Children of eight and up, and adults who solve against the clock, want a pyramid twisty puzzle that costs little but turns like a good one. It is a regular tetrahedron with nine triangles on each of its four faces. The player turns a small tip, or a whole two-layer corner, in steps of 120 degrees.

Cheap puzzles rattle, stop between positions, jam when a turn is begun early, and lose their colours. Ours must do none of these. Owners like different tensions, so they must be able to set it at home with a common household tool. The puzzle lives indoors and in school bags, is held in two hands, and fits nothing else.

It must meet the usual toy safety standards for its age group. Anything harmful if swallowed must stay held under their pull test.

The maker is a general toy and household goods firm. It has a tool room, presses, machining, wire forming, injection and blow moulding, printing, welding and assembly benches. Its moulds' slides run only square to the mould's opening. Catalogue suppliers deliver fasteners, bearings, magnets, elastics, electronics and packaging.

| Target | Limit |
|---|---|
| Volume | 100,000 a year |
| Edge length, over the points | 85 to 110 mm |
| Mass | at most 100 g |
| Force at a layer's corner to start a turn | at most 1.5 N |
| Rest position, when let go near its place | within 5 degrees |
| Turns past a crossing layer that is out of line by | 15 degrees |
| Pull on any piece that holds something harmful if swallowed | 90 N |
| Press on a corner, toward the middle | 110 N |
| Sideways push at a point, nothing coming off | 20 N |
| Works cost, packed | at most €3.50 |

The designer's answer:

## What has to move, and how hard it is pulled

Four corner axes meet in the middle, 109.47° apart. Fourteen outer pieces move: four centres and four tips, which stay on their axes, and six edges, which travel to any of six places and so can have no axle.

I take a sharp tetrahedron of 102 mm, which measures about 97 mm over blunted points. Solid ABS would weigh 102³ / 8.49 × 1.05 g/cm³ = 131 g, so the pieces must be hollow.

A layer's corner lies about 38 mm from its axis. The 1.5 N limit therefore leaves 57 N mm for friction and indexing together.

The 90 N pull can come straight along one axle, or on an edge. The 110 N press acts inward along a corner's axis.

## Four choices that set the layout

| Question | Chosen | Alternative, and why it loses |
|---|---|---|
| What holds a centre? | A sprung screw in a central core | A rigid axle: a centre could not rise to let a misaligned layer pass, and tension could not be set |
| What stops a centre moving inward? | Pads that rest on the edges | A stem seated on the core: the springs would then press on the core, and the edges would keep their moulding play as rattle |
| What indexes a layer? | Magnet pairs behind the sliding sides | Sprung balls: at the same 27 mm from the axis they would leave the layer in mid-turn, as its triangle is only 19.6 mm from the axis at mid-side |
| How is the screw reached? | A tip cover that pulls off | A cemented tip: it would bury the screw for good |

## Keeping edges that have no axle

The undersides of the four centres form a spherical track of 17 mm radius. Each edge has a curved foot, 2.3 mm thick, which reaches 4.4 mm past the sides of its two centres. It cannot fall out.

It cannot fall in either, because its flat sides lie on pads in the V between those centres. The pads cross the 0.2 mm running gap and leave 0.02 mm for oil. They sit close to the track, where friction has little lever.

When a layer turns, its feet stay at least 2.4 mm up its axis and the standing feet stay below 0.8 mm, so they pass 1.6 mm apart.

For early turns, the six corners round each face opening have a 3.5 mm radius, and the feet have round ends of 5 mm. These wedge a centre outward against its spring.

## One axle, from core to tip

A 3 × 30 mm screw enters the core by 7 mm. Its depth sets the tension. The centre's stem runs on the plain shank, 2 mm clear of the core.

The spring has 0.5 mm wire, a 4 mm mean diameter and seven working coils: 79,000 × 0.5⁴ / (8 × 4³ × 7) = 1.4 N/mm. Fitted at 8 mm from 9.5 mm free, it gives 2.1 N. After 1.5 mm of lift, a step in the tip's carrier meets the washer, so the coils never close.

The spring presses on the carrier, and the carrier on a ring only 4.6 mm across at the top of the stem. One spring thus holds both tip and centre, and the tip turns on a small radius.

## Magnets, and the 90 N that governs them

Twelve pairs of 5 × 2 mm discs index the layers across 2.3 mm. Three pairs act on each layer. I estimate 37 N mm from them and 16 N mm of oiled friction. Three smaller pairs index each tip, 8.8 mm from its axis.

A cover that comes off by hand must yield below 90 N, so it holds no magnet. The tip's magnets sit in the carrier, which stays on the screw when the cover is off.

The carrier's fingers must bend 0.6 mm over a length of 5.7 mm. Each is a curved piece of tube, 1.6 mm deep in section, so the strain is about 1.5 × 1.6 × 0.6 / 5.7² = 4.4%, which suits acetal better than ABS. Acetal is hard to glue, so lips are heat-staked over its magnets.

## Colour without stickers, at this cost

Stickers peel and paint wears, so each triangle is a moulding in its own colour. A separate shape for each colour would need twelve moulds for caps, edges and tips. The cost target rules that out: one shape of each kind runs in four colours, from three moulds. An edge half has one peg and one socket, so it mates with its own twin.

| Piece | Count | Material | Process, and what it asks |
|---|---|---|---|
| Core | 1 | ABS | Moulded along one arm with that pilot hole; the slides cannot reach the other three, which are drilled in a jig |
| Centre frame | 4 | ABS lubricated with silicone | Moulded along its axis: open cup, with pegs and magnet seats along the pull |
| Centre cap | 12 | ABS | Moulded along the same axis: thin socket tubes, gate in a dimple under the tip |
| Edge half | 12 | ABS | Moulded square to its seam: 0.6° draft on the sliding sides |
| Tip shell | 12 | ABS | Moulded square to the tip's axis: mitres and tongues draw without slides |
| Tip carrier | 4 | Acetal | Moulded, parted under its flange: a window under each barb |
| Spring | 4 | Spring steel | Coiled, ends closed |

Walls are mostly 1.5 mm, with 1.0 mm ribs and magnet skins of 0.8 to 1.0 mm. ABS takes solvent cement, which closes the coloured pieces.

**Bought:** four thread-forming pan head screws, four M3 washers to ISO 7092, and 48 disc magnets (24 of 5 × 2, 12 of 4 × 3 and 12 of 4 × 2 mm). All are plain catalogue shapes, for the sake of cost, though the screw's short 8 mm thread must be asked for.

## Closing the puzzle round its own feet

1. Glue the magnets into frames, caps and edge halves, and stake them into the carriers. Check the poles on a jig.
2. Press and cement the edge halves in pairs, and three caps on each frame. Cement the tip shells in threes.
3. Set one centre on the core with its carrier, spring, washer and screw.
4. Slide its three edges under it. Bring the other centres in one by one along their axes, over the feet, each with its own carrier, spring, washer and screw, and slide in the edges that it still lacks before the next centre. Oil the pads, feet, thrust rings and springs as they go in.
5. Drive all screws to the same depth, and snap on the tips.
6. Turn all eight joints to find a catch or a reversed magnet.

## Check against the brief

| Target | Verdict |
|---|---|
| 100,000 a year | Not shown for 1.2 million caps, as many edge halves and tip shells, and 300,000 drilled holes: cavities, cycles and bench hours must be worked out |
| Edge 85 to 110 mm | Met: about 97 mm |
| Mass 100 g | Met: about 80 g. Walls are at most 72 × 500 mm² × 1.5 mm × 1.05 g/cm³ = 57 g, magnets and steel 22 g; feet, core and the rest take under 21 g |
| Start force 1.5 N | To be tested oiled: (37 + 16) / 38 = 1.4 N. Missed dry: an estimated 2 N with frames of plain ABS, and what the silicone gains is not yet shown |
| Rest within 5° | To be tested oiled: estimated 1.5°. Probably missed dry: 2 × 38 − 37 = 39 N mm of friction, the figure for frames of plain ABS, is as much as the magnets can overcome |
| Passes a layer 15° out | To be tested oiled. Missed dry: I expect it to lock one way |
| 90 N pull | To be tested. Cap and edge pegs: 90 / 34 mm² = 2.65 MPa in the cement, which the frames' silicone may weaken under the caps. Core thread: 90 / (π × 3 × 6.3) = 1.5 MPa. The carrier is the tightest, at an estimated 50 MPa against about 65 |
| 110 N press | To be tested. The thrust ring sees 110 / 7.4 mm² = 15 MPa |
| 20 N sideways | To be tested: the cover should hold to about 25 N |
| €3.50 | Not costed. Shared moulds, twin edge halves and catalogue magnets serve it, but magnet quotes and the hours to assemble 105 pieces are still needed |
| Tension set at home | Drawn for a cross-head screwdriver: 0.5 mm × 1.4 N/mm = 0.7 N either way. Repeated opening and setting are to be tested |
| No rattle, lasting colours | Rattle to be tested; colours met, as they go right through |
| Toy standards, school bags | To be tested: drop, torque and impact, with covers off too; migration from plastics and oil |

The puzzle depends on its oil. Pads and feet bear with only a film between them, which is the price of edges that do not rattle. Oil wears off, so the centre frames, which carry pads, track and thrust rings, are of ABS lubricated with silicone (not PTFE, as EU toy rules are to ban PFAS). In plain ABS, dry friction would be an estimated 39 N mm, where the start force leaves at most 57 − 37 = 20 N mm. Whether the silicone brings it down so far is to be tested before release, and until then I count the dry targets as missed. If it does not, the springs must be lighter, and the feet and corners need larger radii. Also to be tested are the dry turn past a layer 15° out and the cement under the caps, which the silicone may weaken. The lubricated ABS also costs more.

Weak spots that remain:
- The cover should come off at roughly 40 to 70 N. Loose, it is a small part, so the puzzle is not for children under three, which the pack must say.
- With a cover off, a 2.4 mm spot of each of three magnets shows inside its staked lip. The magnets are held, but not fully hidden. The brief asks only that they stay held, which the 90 N pull has still to prove.
- A screw can be driven right out, which frees pieces with magnets. It needs a stop, which isn't in the model yet.

design.py (build123d, millimetres) builds the pieces and their assembly, and ends with product, the parts list, where each made piece names the folder of its shop programs. Its other words: bodies: what moves as one, the first standing still; joins: how the copies of a body hold; joints: a tree, each at 0 in the pose drawn; followers: pushed along until they touch; springs: their two ends; order: each copy with the way it comes from, and how far; show: about six seconds of the product at work; set: formed after fitting; pushed: stays until it is moved on; yearly: how many are made in a year; spec: the ratings, loads, sizes and flows of such a product.

FILE: design.py
"""Tetrahedral twisty puzzle, stickerless and magnetic.

Every moulding has its origin at the middle of the puzzle. Z is its turning axis and
its coloured face looks toward -Y; in the edge half, Z is square to the seam.
"""
from functools import cache
from itertools import combinations
from math import asin, atan, degrees, radians, sin, sqrt, tan

from build123d import *


# Outside
SIDE = 102  # edge of the sharp tetrahedron
FACE = SIDE / sqrt(24)  # middle to a face
CUT = FACE / 3  # middle to a layer cut, which runs through the middles of three faces
TIP_CUT = 35.8  # middle to a tip cut
POINT = 58.6  # middle to a blunted point
LEAN = degrees(asin(1 / 3))  # of a face against its corner's axis
SLOPE = degrees(atan(sqrt(1 / 2)))  # of a ridge against that axis
RIDGE_R, RIM_R, POINT_R = 1.3, 0.8, 0.6
NOSE_R = 3.5  # the six corners round the opening in each face
NOSE_BACK = 4.4  # from the middle of a face to a centre's corner
GAP, TIP_GAP = 0.2, 0.3  # between pieces that pass each other, and under a tip
TOP = TIP_CUT - TIP_GAP / 2  # top of a centre
BASE = TIP_CUT + TIP_GAP / 2  # base of a tip

# Mouldings
WALL = 1.5
THIN = 1.0  # ribs, tubes, slots, and the skin over a layer magnet
DRAFT = 0.6
DECK = TOP - WALL  # underside of a centre's top
SKIRT = 10  # lowest land of a centre
GATE_AT, DIMPLE_D, DIMPLE_H = 6.8, 2.4, 0.4  # sinks the stub of a cap's gate

# Pegs are pressed home, with a drop of cement in each socket; the seams that slide stay dry
PEG_D, PEG_L, PEG_LEAD, PEG_GRIP = 2, 3, 0.3, 0.05
CAP_PEGS, CAP_MOUTH = [(-2.7, -12), (2.7, -12)], 16
EDGE_PEG_X, EDGE_PEG_Y = 2.4, 23.8  # the socket lies opposite
TONGUE_R, TONGUE_T, LAPS = 3, 1.2, (41, 49)  # the shells of a tip interlock at these heights
GLUE, PLAY = 0.05, 0.1  # bond line round a magnet, and play round its boss

# The springs seat the centres on the edges: each foot bears on the track, each sliding side on a pad
TRACK_R, TRACK_RIM_R = 17, 0.4
OIL = 0.02  # film on pads and track
PAD_AT, PAD_W, PAD_ARC, PAD_RAMP = 18.2, 2, 60, 0.8  # close to the track, where friction has little lever
PAD_ROOT = 0.2  # a pad runs on into its wall at 45 degrees, so that its ends stand on the rounded noses
FOOT_T, FOOT_CORNER_R, FOOT_LEAD_R = 2.3, 2, 0.6
TOE_R = 5  # the wings' round ends push each other aside when a layer is out of line
FOOT_WING, FOOT_END = 2.4, 0.8  # along an axis, turning feet stay beyond the first, standing ones short of the second

# Axles
SCREW_D, SCREW_L, THREAD_L, THREAD_PITCH = 3, 30, 8, 1.1  # thread-forming
HEAD_D, HEAD_H, HEAD_R = 5.6, 2.4, 1.3  # pan head to ISO 7045
RECESS_L, RECESS_W, RECESS_H = 3, 0.7, 1.6
ENGAGED = 7  # of the screw in the core; 0.5 more or less sets the tension
LIFT = 1.5  # a centre rises so far against its spring, until the carrier's step meets the washer
RUNNING_D = 3.2  # hole round the screw in frame and carrier
WASHER_D, WASHER_BORE, WASHER_T = 6, 3.2, 0.5  # ISO 7092, M3
SPRING_D, WIRE_D, COILS = 4.5, 0.5, 7
SPRING_FREE, SPRING_FITTED = 9.5, 8  # 2.1 N of preload
ARM_D, ARM_L = 6, 10.5  # of the core
PILOT_D, PILOT_L, MOUTH_D, DRILL_ANGLE = 2.4, 8.5, 3.8, 118
PIP_D, PIP_L = 2, 6.5  # gate pip under the core's hub
STEM_D, STEM_Z = 5.4, 12.5  # a centre's bearing: it stands off the core, and runs on the screw's plain shank
CUP_BORE, POCKET_D = 6.3, 4.8  # in the carrier, round washer and spring
CUP_D = 8.5  # the carrier's journal
THRUST_D = 4.6  # top of the stem: the small ring on which a tip turns
HEAD_Z = ARM_L - ENGAGED + SCREW_L
WASHER_Z = HEAD_Z - WASHER_T
STEP_Z = WASHER_Z - LIFT
SPRING_Z = WASHER_Z - SPRING_FITTED
CUP_Z = SPRING_Z - WALL

# A tip's cover holds no magnet. It snaps on three fingers of its carrier, and a firm pull of about 60 N bares the screw
FLANGE_T, KEY_PLAY = 1.2, 0.15  # the carrier's flange, and its play in the cover
TIP_SEAT = BASE + FLANGE_T
FINGER_W, FINGER_TOP = 3.5, 44.4
POST_R, TENON_W, TENON_TOP = 5.4, 2.4, 47  # three posts stand between the fingers, and end in tenons
LUG_Z, LUG_R = 45, 2.4  # a lug of each shell slides between two tenons, so that the cover cannot tip off
BARB_R, BARB_LAND, RAMP = 5.1, 0.2, 15  # the ramp's angle is from the flange
CATCH_R, CATCH_Z, CATCH_W, CATCH_FOOT_R = 4.5, 42.8, 1.5, 5.6  # rib in each shell
NIP = 0.04  # the catch stands so far into the barb, which draws the cover onto the flange

# Magnets: one pole faces out of every centre, the other out of every edge and carrier
MAGNET_D, MAGNET_T = 5, 2  # three pairs hold a layer with 37 N mm, against 16 of oiled friction
TIP_MAGNET_D, CAP_MAGNET_T, CARRIER_MAGNET_T = 4, 3, 2  # three pairs hold a tip with 9.6 N mm, against 1.3 of oiled friction
MAGNET_UP = 17  # along a sliding side, from its inner edge
TIP_MAGNET_AT = 8.8  # from the axis, toward a ridge
CAP_SKIN, CARRIER_SKIN = 0.9, 0.8  # between the magnets of a tip and its centre
COLLAR_D, LIP_D, LIP_T = 5.7, 2.4, 0.6  # a collar of the carrier is heat-staked over each of its magnets
RIB_PITCH, RIB_H = 3, 2  # three ribs cradle a magnet
SKIN = GAP / 2 + THIN  # from a layer cut to the magnet's seat on either side
BOSS_R = TIP_MAGNET_D / 2 + GLUE + THIN
LIP_Z = BASE + CARRIER_SKIN + CARRIER_MAGNET_T

THIRDS = [Rot(0, 0, turn) for turn in (0, 120, 240)]
NEXT_AXIS = Rot(-90 - LEAN, 0, 0)  # turns Z onto the axis of the corner toward +Y
SLANTED_ARMS = [third * NEXT_AXIS for third in THIRDS]
SIDE_AT = NEXT_AXIS * Pos(0, -CUT * sqrt(2) - MAGNET_UP, CUT)  # between two magnets, Z into the edge
EDGE_AT = Rot(SLOPE, 0, 0) * Rot(0, 90, 0)  # the edge half on that side
TIP_MAGNETS = [third * Pos(0, TIP_MAGNET_AT) for third in THIRDS]
LOW, HIGH = (Align.CENTER, Align.CENTER, Align.MIN), (Align.CENTER, Align.CENTER, Align.MAX)


def taper(height):
    """What the draft takes off a wall of that height."""
    return height * tan(radians(DRAFT))


def ramp(radius):
    """Height of the face on which barb and catch meet."""
    return CATCH_Z + (radius - CATCH_R) * tan(radians(RAMP))


def pyramid(face, bottom, top, ridge_r=0):
    """A slice of the pyramid whose three faces lie `face` from the middle."""
    with BuildPart() as body:
        with BuildSketch(Plane.XY.offset(bottom)):
            RegularPolygon((3 * face - bottom) * tan(radians(LEAN)), 3, major_radius=False, rotation=90)
        extrude(amount=top - bottom, taper=LEAN)
        if ridge_r:
            fillet(body.edges().filter_by(Plane.XY, reverse=True), ridge_r)
    return body.part


def pegs(places, root, mouth):
    """Drafted pegs that stand from the height `root` and reach into sockets at `mouth`."""
    length = mouth + PEG_L - root
    with BuildPart() as body:
        with Locations(*[(x, y, root) for x, y in places]):
            Cone(PEG_D / 2 + taper(length), PEG_D / 2, length, align=LOW)
        chamfer(body.edges().group_by(Axis.Z)[-1], PEG_LEAD)
    return body.part


def sockets(places, mouth):
    """Drafted tubes that rise from their mouths, to be ended by a wall."""
    radius = (PEG_D - PEG_GRIP) / 2 + taper(PEG_L)
    with BuildPart() as body:
        with Locations(*[(x, y, mouth) for x, y in places]):
            Cone(radius + THIN, radius + THIN + taper(FACE), FACE, align=LOW)
            Cone(radius, radius - taper(FACE), FACE, align=LOW, mode=Mode.SUBTRACT)
    return body.part


def cradle(wall, pull):
    """Three ribs that run along `pull`, notched for a magnet that lies on the plane `wall`."""
    with BuildPart() as body:
        with BuildSketch(Plane(wall.origin, x_dir=wall.z_dir.cross(Vector(pull)), z_dir=pull)):
            with GridLocations(RIB_PITCH, 0, 3, 1):
                Rectangle(THIN, 2 * RIB_H)
        extrude(amount=TRACK_R, taper=-DRAFT)
        with Locations(wall):
            Cylinder(MAGNET_D / 2 + GLUE, 4 * RIB_H, mode=Mode.SUBTRACT)
    return body.part


def recess(wall, pull=None):
    """Thins a wall to the plane `wall`, for a magnet. In a wall that leans, it runs out along `pull`."""
    with BuildPart() as body:
        with BuildSketch(wall) as floor:
            Circle(MAGNET_D / 2 + GLUE)
        extrude(amount=MAGNET_T)
        if pull:
            extrude(floor.sketch, MAGNET_T, dir=pull)
    return body.part


def collars(play=0):
    """The three bosses round a carrier's magnets, as staked."""
    with BuildPart() as body:
        with Locations(*[place * Pos(0, 0, BASE) for place in TIP_MAGNETS]):
            Cylinder(COLLAR_D / 2 + play, LIP_Z + LIP_T + play - BASE, align=LOW)
        chamfer(body.edges().group_by(Axis.Z)[-1], LIP_T)
    return body.part


@cache
def octahedron(inset=0):
    """A solid centre with sharp rims; `inset` moves its hidden sides inward."""
    with BuildPart() as body:
        add(pyramid(FACE, 0, TOP, RIDGE_R))
        add(Rot(180, 0, 0) * pyramid(CUT - GAP / 2 - inset, -TIP_CUT, -SKIRT - inset), mode=Mode.INTERSECT)
        for third in THIRDS:
            split(bisect_by=Plane(third * Rot(-LEAN, 0, 0)).offset(NOSE_BACK + inset))
        noses = body.faces().filter_by(GeomType.PLANE).sort_by(lambda face: face.normal_at().Z)[1:4]
        fillet(noses.edges().filter_by(Plane.XY, reverse=True), NOSE_R - inset)
    return body.part


@cache
def centre_body():
    """The outside of a centre."""
    with BuildPart() as body:
        add(octahedron())
        fillet(body.faces().filter_by(GeomType.PLANE).filter_by(lambda face: face.normal_at().Z > 0).edges(), RIM_R)
    return body.part


@cache
def tip_body():
    """The outside of a tip."""
    with BuildPart() as body:
        add(pyramid(FACE, BASE, POINT, RIDGE_R))
        fillet(body.faces().sort_by(Axis.Z)[0].edges(), RIM_R)
        fillet(body.faces().sort_by(Axis.Z)[-1].edges(), POINT_R)
    return body.part


def vee(cut, nose_r):
    """What lies beyond two cuts, `cut` from the middle at the seam, drafted along Z."""
    nose = (cut - taper(FACE)) / sin(radians(SLOPE))
    spread = TIP_CUT * tan(radians(SLOPE))
    with BuildPart() as body:
        with BuildSketch(Plane.XY.offset(-FACE)) as plan:
            Polygon((0, nose), (spread, nose + TIP_CUT), (-spread, nose + TIP_CUT), align=None)
            fillet(plan.vertices().sort_by(Axis.Y)[0], nose_r + taper(FACE))
        extrude(amount=2 * FACE, taper=DRAFT)
    return body.part


@cache
def edge_body(inset=0):
    """Half a solid edge, without its foot; `inset` gives the room inside."""
    ridge = (FACE - inset) / sin(radians(SLOPE))
    spread = ridge * tan(radians(SLOPE))
    with BuildPart() as body:
        with BuildSketch(Plane.YZ):
            Polygon((0, -spread), (ridge, 0), (0, spread), align=None)
        extrude(amount=spread, both=True)
        add(vee(CUT + GAP / 2 + inset, NOSE_R - inset), mode=Mode.INTERSECT)
        if not inset:
            fillet(body.edges().sort_by(Axis.Y)[-1], RIDGE_R)
            fillet(body.faces().sort_by(Axis.Z)[-1].edges(), RIM_R)
        split(bisect_by=Plane.XY)
    return body.part


def edge_room():
    """The hollow of an edge half, with its socket and the seats of two magnets."""
    wall = Plane(EDGE_AT.inverse() * SIDE_AT * Pos(0, 0, SKIN))
    ribs, seat = cradle(wall, (0, 0, 1)), recess(wall)
    with BuildPart() as room:
        add(edge_body(WALL))
        add([sockets([(-EDGE_PEG_X, EDGE_PEG_Y)], 0), ribs, ribs.mirror(Plane.YZ)], mode=Mode.SUBTRACT)
        add([seat, seat.mirror(Plane.YZ)])
    return room.part


def make_edge_half():
    """One colour of an edge: a hollow shell on half a foot. It mates with its own twin."""
    with BuildPart() as half:
        # the foot: a piece of a spherical shell, whose wings reach under two centres
        add(vee(FOOT_WING, FOOT_CORNER_R))
        split(bisect_by=Plane.XY)
        split(bisect_by=Plane(Rot(SLOPE, 0, 0)).offset(FOOT_END), keep=Keep.BOTTOM)
        Sphere(TRACK_R - OIL, mode=Mode.INTERSECT)
        Sphere(TRACK_R - FOOT_T, mode=Mode.SUBTRACT)
        fillet(half.edges().filter_by(GeomType.LINE).sort_by(Axis.Z)[-2:], TOE_R)
        sole = half.faces().filter_by(GeomType.SPHERE).sort_by(SortBy.AREA)[-1]
        fillet(sole.edges().filter_by(Plane.XY, reverse=True), FOOT_LEAD_R)
        add(edge_body())
        add(edge_room(), mode=Mode.SUBTRACT)
        peg = Rot(0, 180, 0) * pegs([(-EDGE_PEG_X, EDGE_PEG_Y)], -FACE, 0)
        add(peg.split(Plane(Rot(-SLOPE, 0, 0)).offset(FACE - WALL), keep=Keep.BOTTOM))
    return half.part


def frame_body():
    """A solid centre with its track, whose rim is rounded to lead the feet in."""
    with BuildPart() as body:
        add(octahedron())
        Sphere(TRACK_R, mode=Mode.SUBTRACT)
        fillet(body.faces().filter_by(GeomType.SPHERE).edges(), TRACK_RIM_R)
    return body.part


def make_centre_frame():
    """The pale cup inside a centre: three sliding sides with their pads, the track, a stem and a tube."""
    bore = CUP_D / 2 + GAP
    floor = TRACK_R + WALL
    wall = Plane(SIDE_AT * Pos(0, 0, -SKIN) * Rot(180, 0, 0))
    with BuildPart() as pad:
        side, base = CUT - GAP / 2, PAD_W + 2 * PAD_RAMP
        for height, width in ((side - PAD_ROOT, base + 2 * PAD_ROOT), (side, base), (CUT + GAP / 2 - OIL, PAD_W)):
            with BuildSketch(Plane(NEXT_AXIS).offset(height)):
                SlotArc(Edge.make_circle(PAD_AT, start_angle=270 - PAD_ARC / 2, end_angle=270 + PAD_ARC / 2), width)
        loft(ruled=True)
    with BuildPart() as room:
        add(octahedron(WALL))
        Sphere(floor, mode=Mode.SUBTRACT)
        Cone(bore + THIN + taper(TOP), bore + THIN, TOP, align=LOW, mode=Mode.SUBTRACT)
        ribs, seat = cradle(wall, (0, 0, -1)), recess(wall, (0, 0, 1))
        add([third * ribs for third in THIRDS], mode=Mode.SUBTRACT)
        add([third * seat for third in THIRDS])
        add([third * pegs(CAP_PEGS, SKIRT, CAP_MOUTH) for third in THIRDS], mode=Mode.SUBTRACT)
    with BuildPart() as frame:
        add(frame_body())
        add(pyramid(FACE - WALL, 0, DECK), mode=Mode.INTERSECT)
        add([third * pad.part for third in THIRDS])
        add(room.part, mode=Mode.SUBTRACT)
        with Locations((0, 0, floor)):
            Cone(bore - taper(TOP - floor), bore, TOP - floor, align=LOW, mode=Mode.SUBTRACT)
            Cone(STEM_D / 2, STEM_D / 2 + taper(floor - STEM_Z), floor - STEM_Z, align=HIGH)
            Cone(STEM_D / 2 + taper(CUP_Z - floor), STEM_D / 2, CUP_Z - floor, align=LOW)
        chamfer(frame.edges().filter_by_position(Axis.Z, CUP_Z, CUP_Z), (STEM_D - THRUST_D) / 2)
        with Locations((0, 0, STEM_Z)):
            Cone(RUNNING_D / 2, RUNNING_D / 2 + taper(CUP_Z - STEM_Z), CUP_Z - STEM_Z, align=LOW, mode=Mode.SUBTRACT)
    return frame.part


def make_centre_cap():
    """One colour of a centre: its triangle and a third of its top, with a lobe for a magnet."""
    notch, lobe = TIP_MAGNETS[1:]
    pocket = TOP - CAP_SKIN - CAP_MAGNET_T - GLUE
    with BuildPart() as room:
        add(pyramid(FACE - WALL, 0, DECK))
        add(sockets(CAP_PEGS, CAP_MOUTH), mode=Mode.SUBTRACT)
    with BuildPart() as cap:
        with BuildSketch(Plane.XY.offset(TOP)), Locations((0, -FACE)):
            RegularPolygon(FACE, 6, rotation=90)  # its corner on the axis takes in one third
        extrude(amount=-TOP, taper=DRAFT)
        add(centre_body(), mode=Mode.INTERSECT)
        add(room.part, mode=Mode.SUBTRACT)
        with Locations(notch * Pos(0, 0, pocket)):
            Cylinder(BOSS_R + PLAY, TOP, align=LOW, mode=Mode.SUBTRACT)
        with Locations(lobe * Pos(0, 0, pocket)):
            Cone(BOSS_R - taper(TOP - pocket), BOSS_R, TOP - pocket, align=LOW)
            Cylinder(TIP_MAGNET_D / 2 + GLUE, CAP_MAGNET_T + GLUE, align=LOW, mode=Mode.SUBTRACT)
        with Locations((0, -GATE_AT, TOP)):
            Hole(DIMPLE_D / 2, DIMPLE_H)
        Cylinder(CUP_D / 2 + GAP, TIP_CUT, align=LOW, mode=Mode.SUBTRACT)
    return cap.part


def make_tip_shell():
    """One colour of a tip, mitred along two ridges. Its rib stands on the carrier's flange and catches under a barb.

    Its tongues reach past the mitres to the neighbours' walls: under theirs on one side, over them on the other.
    """
    inside = pyramid(FACE - WALL, TOP, POINT - WALL)
    with BuildPart() as lug:
        with BuildSketch(Plane.XY.offset(LUG_Z)):
            with Locations((0, -LUG_R)):
                Rectangle(FACE, FACE, align=(Align.CENTER, Align.MAX))
            with PolarLocations(POST_R, 3, start_angle=90):
                Rectangle(2 * POST_R, TENON_W + 2 * PLAY, mode=Mode.SUBTRACT)
        extrude(amount=TONGUE_T)
    with BuildPart() as room:
        add(inside)
        add(collars(PLAY))
        with BuildSketch(Plane.YZ):
            Polygon((-FACE, TIP_SEAT), (-CATCH_FOOT_R, TIP_SEAT), (-CATCH_R, CATCH_Z + NIP), (-FACE, ramp(FACE) + NIP), align=None)
        extrude(amount=CATCH_W / 2, both=True, mode=Mode.SUBTRACT)
        add(lug.part, mode=Mode.SUBTRACT)
    with BuildPart() as tongues:
        for height in LAPS:
            corner = Pos(0, (3 * (FACE - WALL) - height) * tan(radians(SLOPE)), height)
            for third, align in zip(THIRDS[1:], (LOW, HIGH)):
                with Locations(third * corner):
                    Cylinder(TONGUE_R, TONGUE_T, align=align)
        add(inside, mode=Mode.INTERSECT)
    with BuildPart() as shell:
        add(tip_body())
        add(room.part, mode=Mode.SUBTRACT)
        split(bisect_by=Plane(THIRDS[2] * Rot(0, 90, 0)))
        split(bisect_by=Plane.YZ)
        mirror(about=Plane.YZ)
        add(tongues.part)
    return shell.part


def blade(width, height, draft):
    """A drafted prism on the carrier's flange, from the axis out past a barb."""
    with BuildPart() as body:
        with BuildSketch(Plane.XY.offset(TIP_SEAT)), Locations((0, -POST_R / 2)):
            Rectangle(width, POST_R)
        extrude(amount=height, taper=draft)
    return body.part


def make_tip_carrier():
    """A cup that turns in the centre and seats the spring. Flange and posts key the cover, and three fingers hold it on."""
    stem = CUP_D / 2 + taper(CATCH_Z - TIP_SEAT)
    with BuildPart() as gaps:  # between the fingers
        with Locations((0, 0, TIP_SEAT)):
            Cylinder(2 * POST_R, FACE, align=LOW)
        add([third * blade(FINGER_W, FACE, DRAFT) for third in THIRDS], mode=Mode.SUBTRACT)
    with BuildPart() as cup:
        with BuildSketch(Plane.XZ):
            Polygon(
                (0, CUP_Z), (CUP_D / 2 - taper(TIP_SEAT - CUP_Z), CUP_Z), (stem, ramp(stem)), (BARB_R, ramp(BARB_R)),
                (BARB_R, ramp(BARB_R) + BARB_LAND), (stem, FINGER_TOP), (0, FINGER_TOP), align=None)
        revolve(axis=Axis.Z)
        add(gaps.part, mode=Mode.SUBTRACT)
    with BuildPart() as carrier:
        with BuildSketch(Plane.XY.offset(FINGER_TOP)), PolarLocations(POST_R, 3, start_angle=90):
            Rectangle(POST_R, TENON_W)
        extrude(amount=TENON_TOP - FINGER_TOP)
        chamfer(carrier.edges().group_by(Axis.Z)[-1], PEG_LEAD)
        with Locations((0, 0, TIP_SEAT)):
            Cylinder(2 * POST_R, FINGER_TOP - TIP_SEAT, align=LOW)
            Cone(POST_R, POST_R - taper(FACE), FACE, align=LOW, mode=Mode.INTERSECT)
        add([third * blade(FINGER_W + 2 * THIN, FACE, -DRAFT) for third in THIRDS], mode=Mode.SUBTRACT)
        add(pyramid(FACE - WALL - KEY_PLAY, BASE, POINT - 2 * WALL), mode=Mode.INTERSECT)
        add([pyramid(FACE - WALL - KEY_PLAY, BASE, TIP_SEAT, THIN), collars()])
        add([third * blade(FINGER_W, -WALL, -DRAFT) for third in THIRDS], mode=Mode.SUBTRACT)  # a window under each barb
        add(cup.part)
        Hole(RUNNING_D / 2)
        with Locations((0, 0, STEP_Z)):
            Cone(CUP_BORE / 2, CUP_BORE / 2 + taper(FACE), FACE, align=LOW, mode=Mode.SUBTRACT)
        with Locations((0, 0, SPRING_Z)):
            Cone(POCKET_D / 2, POCKET_D / 2 + taper(FACE), FACE, align=LOW, mode=Mode.SUBTRACT)
        with Locations(*[place * Pos(0, 0, LIP_Z) for place in TIP_MAGNETS]):
            Cylinder(TIP_MAGNET_D / 2 + GLUE, CARRIER_MAGNET_T, align=HIGH, mode=Mode.SUBTRACT)
            Cylinder(LIP_D / 2, THIN, align=LOW, mode=Mode.SUBTRACT)
    return carrier.part


def pilot():
    """The countersunk hole for a screw in an arm of the core."""
    point = PILOT_D / 2 / tan(radians(DRILL_ANGLE / 2))
    with BuildPart() as hole:
        with BuildSketch(Plane.XZ):
            Polygon(
                (0, ARM_L - PILOT_L - point), (PILOT_D / 2, ARM_L - PILOT_L), (PILOT_D / 2, ARM_L - (MOUTH_D - PILOT_D) / 2),
                (MOUTH_D / 2, ARM_L), (0, ARM_L), align=None)
        revolve(axis=Axis.Z)
    return hole.part


def core_blank():
    """The core as moulded, with the upright pilot hole."""
    with BuildPart() as blank:
        Cone(ARM_D / 2 + taper(ARM_L), ARM_D / 2, ARM_L, align=LOW)
        with Locations(*SLANTED_ARMS):
            Cylinder(ARM_D / 2, ARM_L, align=LOW)
        with Locations((0, 0, -PIP_L)):
            Cone(PIP_D / 2, PIP_D / 2 + taper(PIP_L), PIP_L, align=LOW)
        add(pilot(), mode=Mode.SUBTRACT)
    return blank.part


def make_core():
    """Four arms, with the same pilot hole in each."""
    with BuildPart() as core:
        add(core_blank())
        add([arm * pilot() for arm in SLANTED_ARMS], mode=Mode.SUBTRACT)  # drilled, as the moulds' slides run only square to the pull
    return core.part

def make_screw():
    with BuildPart() as screw:
        Cylinder(HEAD_D / 2, HEAD_H, align=LOW)
        fillet(screw.edges().sort_by(Axis.Z)[-1], HEAD_R)
        with BuildSketch(Plane.XY.offset(HEAD_H)):
            Rectangle(RECESS_L, RECESS_W)
            Rectangle(RECESS_W, RECESS_L)
        extrude(amount=-RECESS_H, mode=Mode.SUBTRACT)
        with Locations((0, 0, -SCREW_L)):
            Cylinder(SCREW_D / 2, SCREW_L, align=LOW)
    return screw.part


def ring(outside, bore, height):
    with BuildPart() as body:
        Cylinder(outside / 2, height, align=LOW)
        Hole(bore / 2)
    return body.part


def make_spring():
    return ring(SPRING_D, SPRING_D - 2 * WIRE_D, SPRING_FITTED)

def make_washer():
    return ring(WASHER_D, WASHER_BORE, WASHER_T)


def make_magnet(diameter, thickness):
    with BuildPart() as magnet:
        Cylinder(diameter / 2, thickness, align=LOW)
    return magnet.part


# The corners are numbered 0 top, 1 back, 2 left, 3 right; a face takes the number of the corner opposite.
COLOURS = {"Yellow": "#e6e61e", "Green": "#28dc55", "Blue": "#3c9bd7", "Red": "#e63228"}
NEIGHBOURS = [(1, 2, 3), (0, 3, 2), (0, 1, 3), (0, 2, 1)]  # anticlockwise round each corner
MIDDLE = Pos(0, 0, FACE)
CORNERS = [MIDDLE, *[MIDDLE * arm * Rot(0, 0, 180) for arm in SLANTED_ARMS]]
# PLACES[a, b] is corner a, turned with its +Y toward corner b
PLACES = {(a, b): CORNERS[a] * third for a in range(4) for b, third in zip(NEIGHBOURS[a], THIRDS)}
EDGES = [(a, b) for a, b in PLACES if a < b]


def showing(colour, ahead=0):
    """The places whose moulding has that colour. An edge half shows the face one third ahead."""
    face = list(COLOURS).index(colour)
    return [(a, row[row.index(face) - ahead]) for a, row in enumerate(NEIGHBOURS) if a != face]


if __name__ == "__main__":
    frame, cap, half = make_centre_frame(), make_centre_cap(), make_edge_half()
    carrier, shell = make_tip_carrier(), make_tip_shell()
    screw, spring, washer = make_screw(), make_spring(), make_washer()
    magnet = make_magnet(MAGNET_D, MAGNET_T)
    cap_magnet, carrier_magnet = make_magnet(TIP_MAGNET_D, CAP_MAGNET_T), make_magnet(TIP_MAGNET_D, CARRIER_MAGNET_T)
    assembly = Compound(children=[
        MIDDLE * make_core(),  # Core-1
        *[corner * frame for corner in CORNERS],  # Centre frame
        *[PLACES[at] * cap for at in showing("Yellow")],  # Yellow centre cap
        *[PLACES[at] * cap for at in showing("Green")],  # Green centre cap
        *[PLACES[at] * cap for at in showing("Blue")],  # Blue centre cap
        *[PLACES[at] * cap for at in showing("Red")],  # Red centre cap
        *[PLACES[at] * EDGE_AT * half for at in showing("Yellow", 1)],  # Yellow edge half
        *[PLACES[at] * EDGE_AT * half for at in showing("Green", 1)],  # Green edge half
        *[PLACES[at] * EDGE_AT * half for at in showing("Blue", 1)],  # Blue edge half
        *[PLACES[at] * EDGE_AT * half for at in showing("Red", 1)],  # Red edge half
        *[corner * carrier for corner in CORNERS],  # Tip carrier
        *[PLACES[at] * shell for at in showing("Yellow")],  # Yellow tip shell
        *[PLACES[at] * shell for at in showing("Green")],  # Green tip shell
        *[PLACES[at] * shell for at in showing("Blue")],  # Blue tip shell
        *[PLACES[at] * shell for at in showing("Red")],  # Red tip shell
        *[corner * Pos(0, 0, WASHER_Z) * washer for corner in CORNERS],  # Washer
        *[corner * Pos(0, 0, SPRING_Z) * spring for corner in CORNERS],  # Spring
        *[corner * Pos(0, 0, HEAD_Z) * screw for corner in CORNERS],  # Screw
        *[place * SIDE_AT * Pos(0, 0, -SKIN - GLUE - MAGNET_T) * magnet for place in PLACES.values()],  # Centre magnet
        *[place * SIDE_AT * Pos(0, 0, SKIN + GLUE) * magnet for place in PLACES.values()],  # Edge magnet
        *[place * TIP_MAGNETS[2] * Pos(0, 0, TOP - CAP_SKIN - GLUE - CAP_MAGNET_T) * cap_magnet for place in PLACES.values()],  # Cap magnet
        *[place * TIP_MAGNETS[2] * Pos(0, 0, BASE + CARRIER_SKIN) * carrier_magnet for place in PLACES.values()],  # Carrier magnet
    ])


def coloured(kind, ahead=0):
    return {at: f"{colour} {kind}-{n}" for colour in COLOURS for n, at in enumerate(showing(colour, ahead), 1)}


def numbered(kind, places):
    return {at: f"{kind}-{n}" for n, at in enumerate(places, 1)}


def point(corner, height):
    return list((CORNERS[corner] * Pos(0, 0, height)).position)


def way(place):
    return list(Plane(place).z_dir)


def of_corner(corner, *kinds):
    return [kind[corner, b] for kind in kinds for b in NEIGHBOURS[corner]]


def put(copy, place, travel=40):
    """A step in which the copy comes in along the Z of that place."""
    return {"put": [copy], "from": way(place), "travel": travel}


CAP, HALF, SHELL = coloured("centre cap"), coloured("edge half", 1), coloured("tip shell")
FRAME, CARRIER, WASHER, SPRING, SCREW = (numbered(kind, range(4)) for kind in ("Centre frame", "Tip carrier", "Washer", "Spring", "Screw"))
CENTRE_MAGNET, EDGE_MAGNET, CAP_MAGNET, CARRIER_MAGNET = (numbered(f"{kind} magnet", PLACES) for kind in ("Centre", "Edge", "Cap", "Carrier"))
CORNER_NAMES = ["top", "back", "left", "right"]
LAYER, TIP = ([f"{name} {kind}" for name in CORNER_NAMES] for kind in ("layer", "tip"))
EDGE = {(a, b): f"{CORNER_NAMES[a]} {CORNER_NAMES[b]} edge" for a, b in EDGES}


def hinge(body, on, corner, height, **more):
    """A body that turns all round on a corner's axis."""
    return {"name": body, "type": "hinge", "on": on, "moves": body, "at": point(corner, height), "axis": way(CORNERS[corner]), "lifted": corner > 0, **more}


def edge(a, b):
    return [HALF[a, b], EDGE_MAGNET[a, b], EDGE_MAGNET[b, a], HALF[b, a]]


def order():
    """Magnets go into the mouldings first; then one corner after another is built on the core, and the tips close it."""
    steps = []
    for at, place in PLACES.items():
        steps.append({"group": f"cap {at[0]}{at[1]}", "steps": [{"put": [CAP[at]]}, put(CAP_MAGNET[at], place * Rot(180, 0, 0))]})
    for a, b in EDGES:
        first, *rest = edge(a, b)
        steps.append({"group": f"edge {a}{b}", "steps": [{"put": [first]}, *[put(copy, PLACES[b, a] * EDGE_AT) for copy in rest]]})
    for a, corner in enumerate(CORNERS):
        inside = [*of_corner(a, CENTRE_MAGNET), *[f"@cap {a}{b}" for b in NEIGHBOURS[a]]]
        steps.append({"group": f"centre {a}", "steps": [{"put": [FRAME[a]]}, *[put(copy, corner) for copy in inside]]})
        steps.append({"group": f"carrier {a}", "steps": [{"put": [CARRIER[a]]}, *[put(copy, corner) for copy in of_corner(a, CARRIER_MAGNET)]]})
        first, *rest = NEIGHBOURS[a]
        steps.append({"group": f"tip {a}", "steps": [{"put": [SHELL[a, first]]}, *[put(SHELL[a, b], PLACES[a, b] * Rot(90, 0, 0)) for b in rest]]})
    steps.append({"put": ["Core-1"]})
    for a, corner in enumerate(CORNERS):
        steps += [put(copy, corner, 60) for copy in (f"@centre {a}", f"@carrier {a}", SPRING[a], WASHER[a], SCREW[a])]
        # edges slide under this centre along their ridges; the later centres close over their feet
        steps += [put(f"@edge {a}{b}", PLACES[a, b] * EDGE_AT * Rot(0, 90, 0), 60) for b in range(a + 1, 4)]
    return steps + [put(f"@tip {a}", corner) for a, corner in enumerate(CORNERS)]


RIDGE = PLACES[0, 1] * EDGE_AT * Rot(-90, 0, 0) * Pos(0, 0, FACE * sqrt(3) - RIDGE_R)  # middle of an edge's ridge, Z outward
BACKLASH = 0.6
product = {
    "name": "Magnetic pyramid twisty puzzle",
    "yearly": 100000,
    "pieces": {
        "Core": {"folder": "core", "material": "ABS", "finish": "white plastic"},
        "Centre frame": {"folder": "centre_frame", "material": "ABS (lubricated)", "finish": "#dcdcd2 plastic"},  # with silicone, for when the oil has worn off
        "Tip carrier": {"folder": "tip_carrier", "material": "acetal (POM)", "finish": "#dcdcd2 plastic", "set": True},
        **{f"{colour} {kind}": {"folder": kind.replace(" ", "_"), "material": "ABS", "finish": f"{shade} plastic"}
           for kind in ("centre cap", "edge half", "tip shell") for colour, shade in COLOURS.items()},
        "Spring": {"folder": "spring", "material": "spring steel", "finish": "steel"},
        "Washer": {"bought": "washer ISO 7092 M3", "material": "steel", "finish": "zinc steel"},
        "Screw": {"bought": f"thread-forming pan head screw for plastics {SCREW_D} x {SCREW_L}, part threaded", "material": "steel", "finish": "zinc steel",
                  "threads": [{"male": True, "d": SCREW_D, "pitch": -THREAD_PITCH, "from": [0, 0, THREAD_L - SCREW_L], "to": [0, 0, -SCREW_L]}]},
        "Centre magnet": {"bought": f"MAGNET {MAGNET_D}x{MAGNET_T}"},
        "Edge magnet": {"bought": f"MAGNET {MAGNET_D}x{MAGNET_T}"},
        "Cap magnet": {"bought": f"MAGNET {TIP_MAGNET_D}x{CAP_MAGNET_T}"},
        "Carrier magnet": {"bought": f"MAGNET {TIP_MAGNET_D}x{CARRIER_MAGNET_T}"},
    },
    "bodies": {
        "core": ["Core-1", *SCREW.values(), *WASHER.values(), *SPRING.values()],
        **{LAYER[a]: [FRAME[a], *of_corner(a, CAP, CAP_MAGNET, CENTRE_MAGNET)] for a in range(4)},
        **{TIP[a]: [CARRIER[a], *of_corner(a, SHELL, CARRIER_MAGNET)] for a in range(4)},
        **{EDGE[a, b]: edge(a, b) for a, b in EDGES},
    },
    # Solvent cement keeps the shells shut round their magnets. The silicone lubricant is no piece
    "joins": [
        *[[CAP[a, b], FRAME[a], how] for a, b in PLACES for how in ("press", "glue")],
        *[[HALF[a, b], HALF[b, a], how] for a, b in EDGES for how in ("press", "glue")],
        *[[*pair, "glue"] for a in range(4) for pair in combinations(of_corner(a, SHELL), 2)],
        *[[SHELL[a, b], CARRIER[a], "snap"] for a, b in PLACES],
        *[[CENTRE_MAGNET[a, b], FRAME[a], "glue"] for a, b in PLACES],
        *[[CARRIER[a], CARRIER_MAGNET[a, b], "stake"] for a, b in PLACES],
        *[[CAP_MAGNET[at], CAP[at], "glue"] for at in PLACES],
        *[[EDGE_MAGNET[at], HALF[at], "glue"] for at in PLACES],
    ],
    # Magnets index layers and tips every 120 degrees; holds_by names the sprung faces whose friction holds them in between
    "joints": [
        *[hinge(LAYER[a], "core", a, STEM_Z, holds_by=[FRAME[a], of_corner(a, HALF)[0]]) for a in range(4)],
        *[hinge(TIP[a], LAYER[a], a, CUP_Z, holds_by=[CARRIER[a], FRAME[a]]) for a in range(4)],
        *[hinge(EDGE[a, b], LAYER[a], b, CUT) for a, b in EDGES],
    ],
    "followers": [{"joint": EDGE[a, b], "between": [HALF[a, b], FRAME[b]], "pushed": True} for a, b in EDGES],
    "springs": [{"copy": SPRING[a], "from": [TIP[a], point(a, SPRING_Z)], "to": ["core", point(a, WASHER_Z)]} for a in range(4)],
    # The toy standards' pull on an edge and on a carrier, which hold the magnets, and their push on a tip; a fingertip across a point
    "spec": {"size": [97, None, None], "grams": 80, "loads": [
        {"on": HALF[0, 1], "newtons": 90, "way": way(RIDGE), "at": list(RIDGE.position)},
        {"on": CARRIER[0], "newtons": 90, "way": [0, 0, 1], "at": point(0, TIP_SEAT)},
        {"on": SHELL[0, 1], "newtons": 110, "way": [0, 0, -1], "at": point(0, POINT)},
        {"on": SHELL[0, 1], "newtons": 20, "way": [0, 1, 0], "at": point(0, POINT)},
    ]},
    "order": order(),
    "show": [
        {"move": {"right layer": 120}, "seconds": 0.8},
        {"move": {"right layer": -BACKLASH}, "seconds": 0.8},
        {"move": {"right layer": 0}, "seconds": 0.1},
        {"move": {"left layer": -120}, "seconds": 0.8},
        {"move": {"left layer": BACKLASH}, "seconds": 0.8},
        {"move": {"left layer": 0}, "seconds": 0.1},
        {"move": {"top layer": 120}, "seconds": 0.8},
        {"move": {"top layer": 240}, "seconds": 0.8},
        {"move": {tip: 120 for tip in TIP}, "seconds": 1},
    ],
}
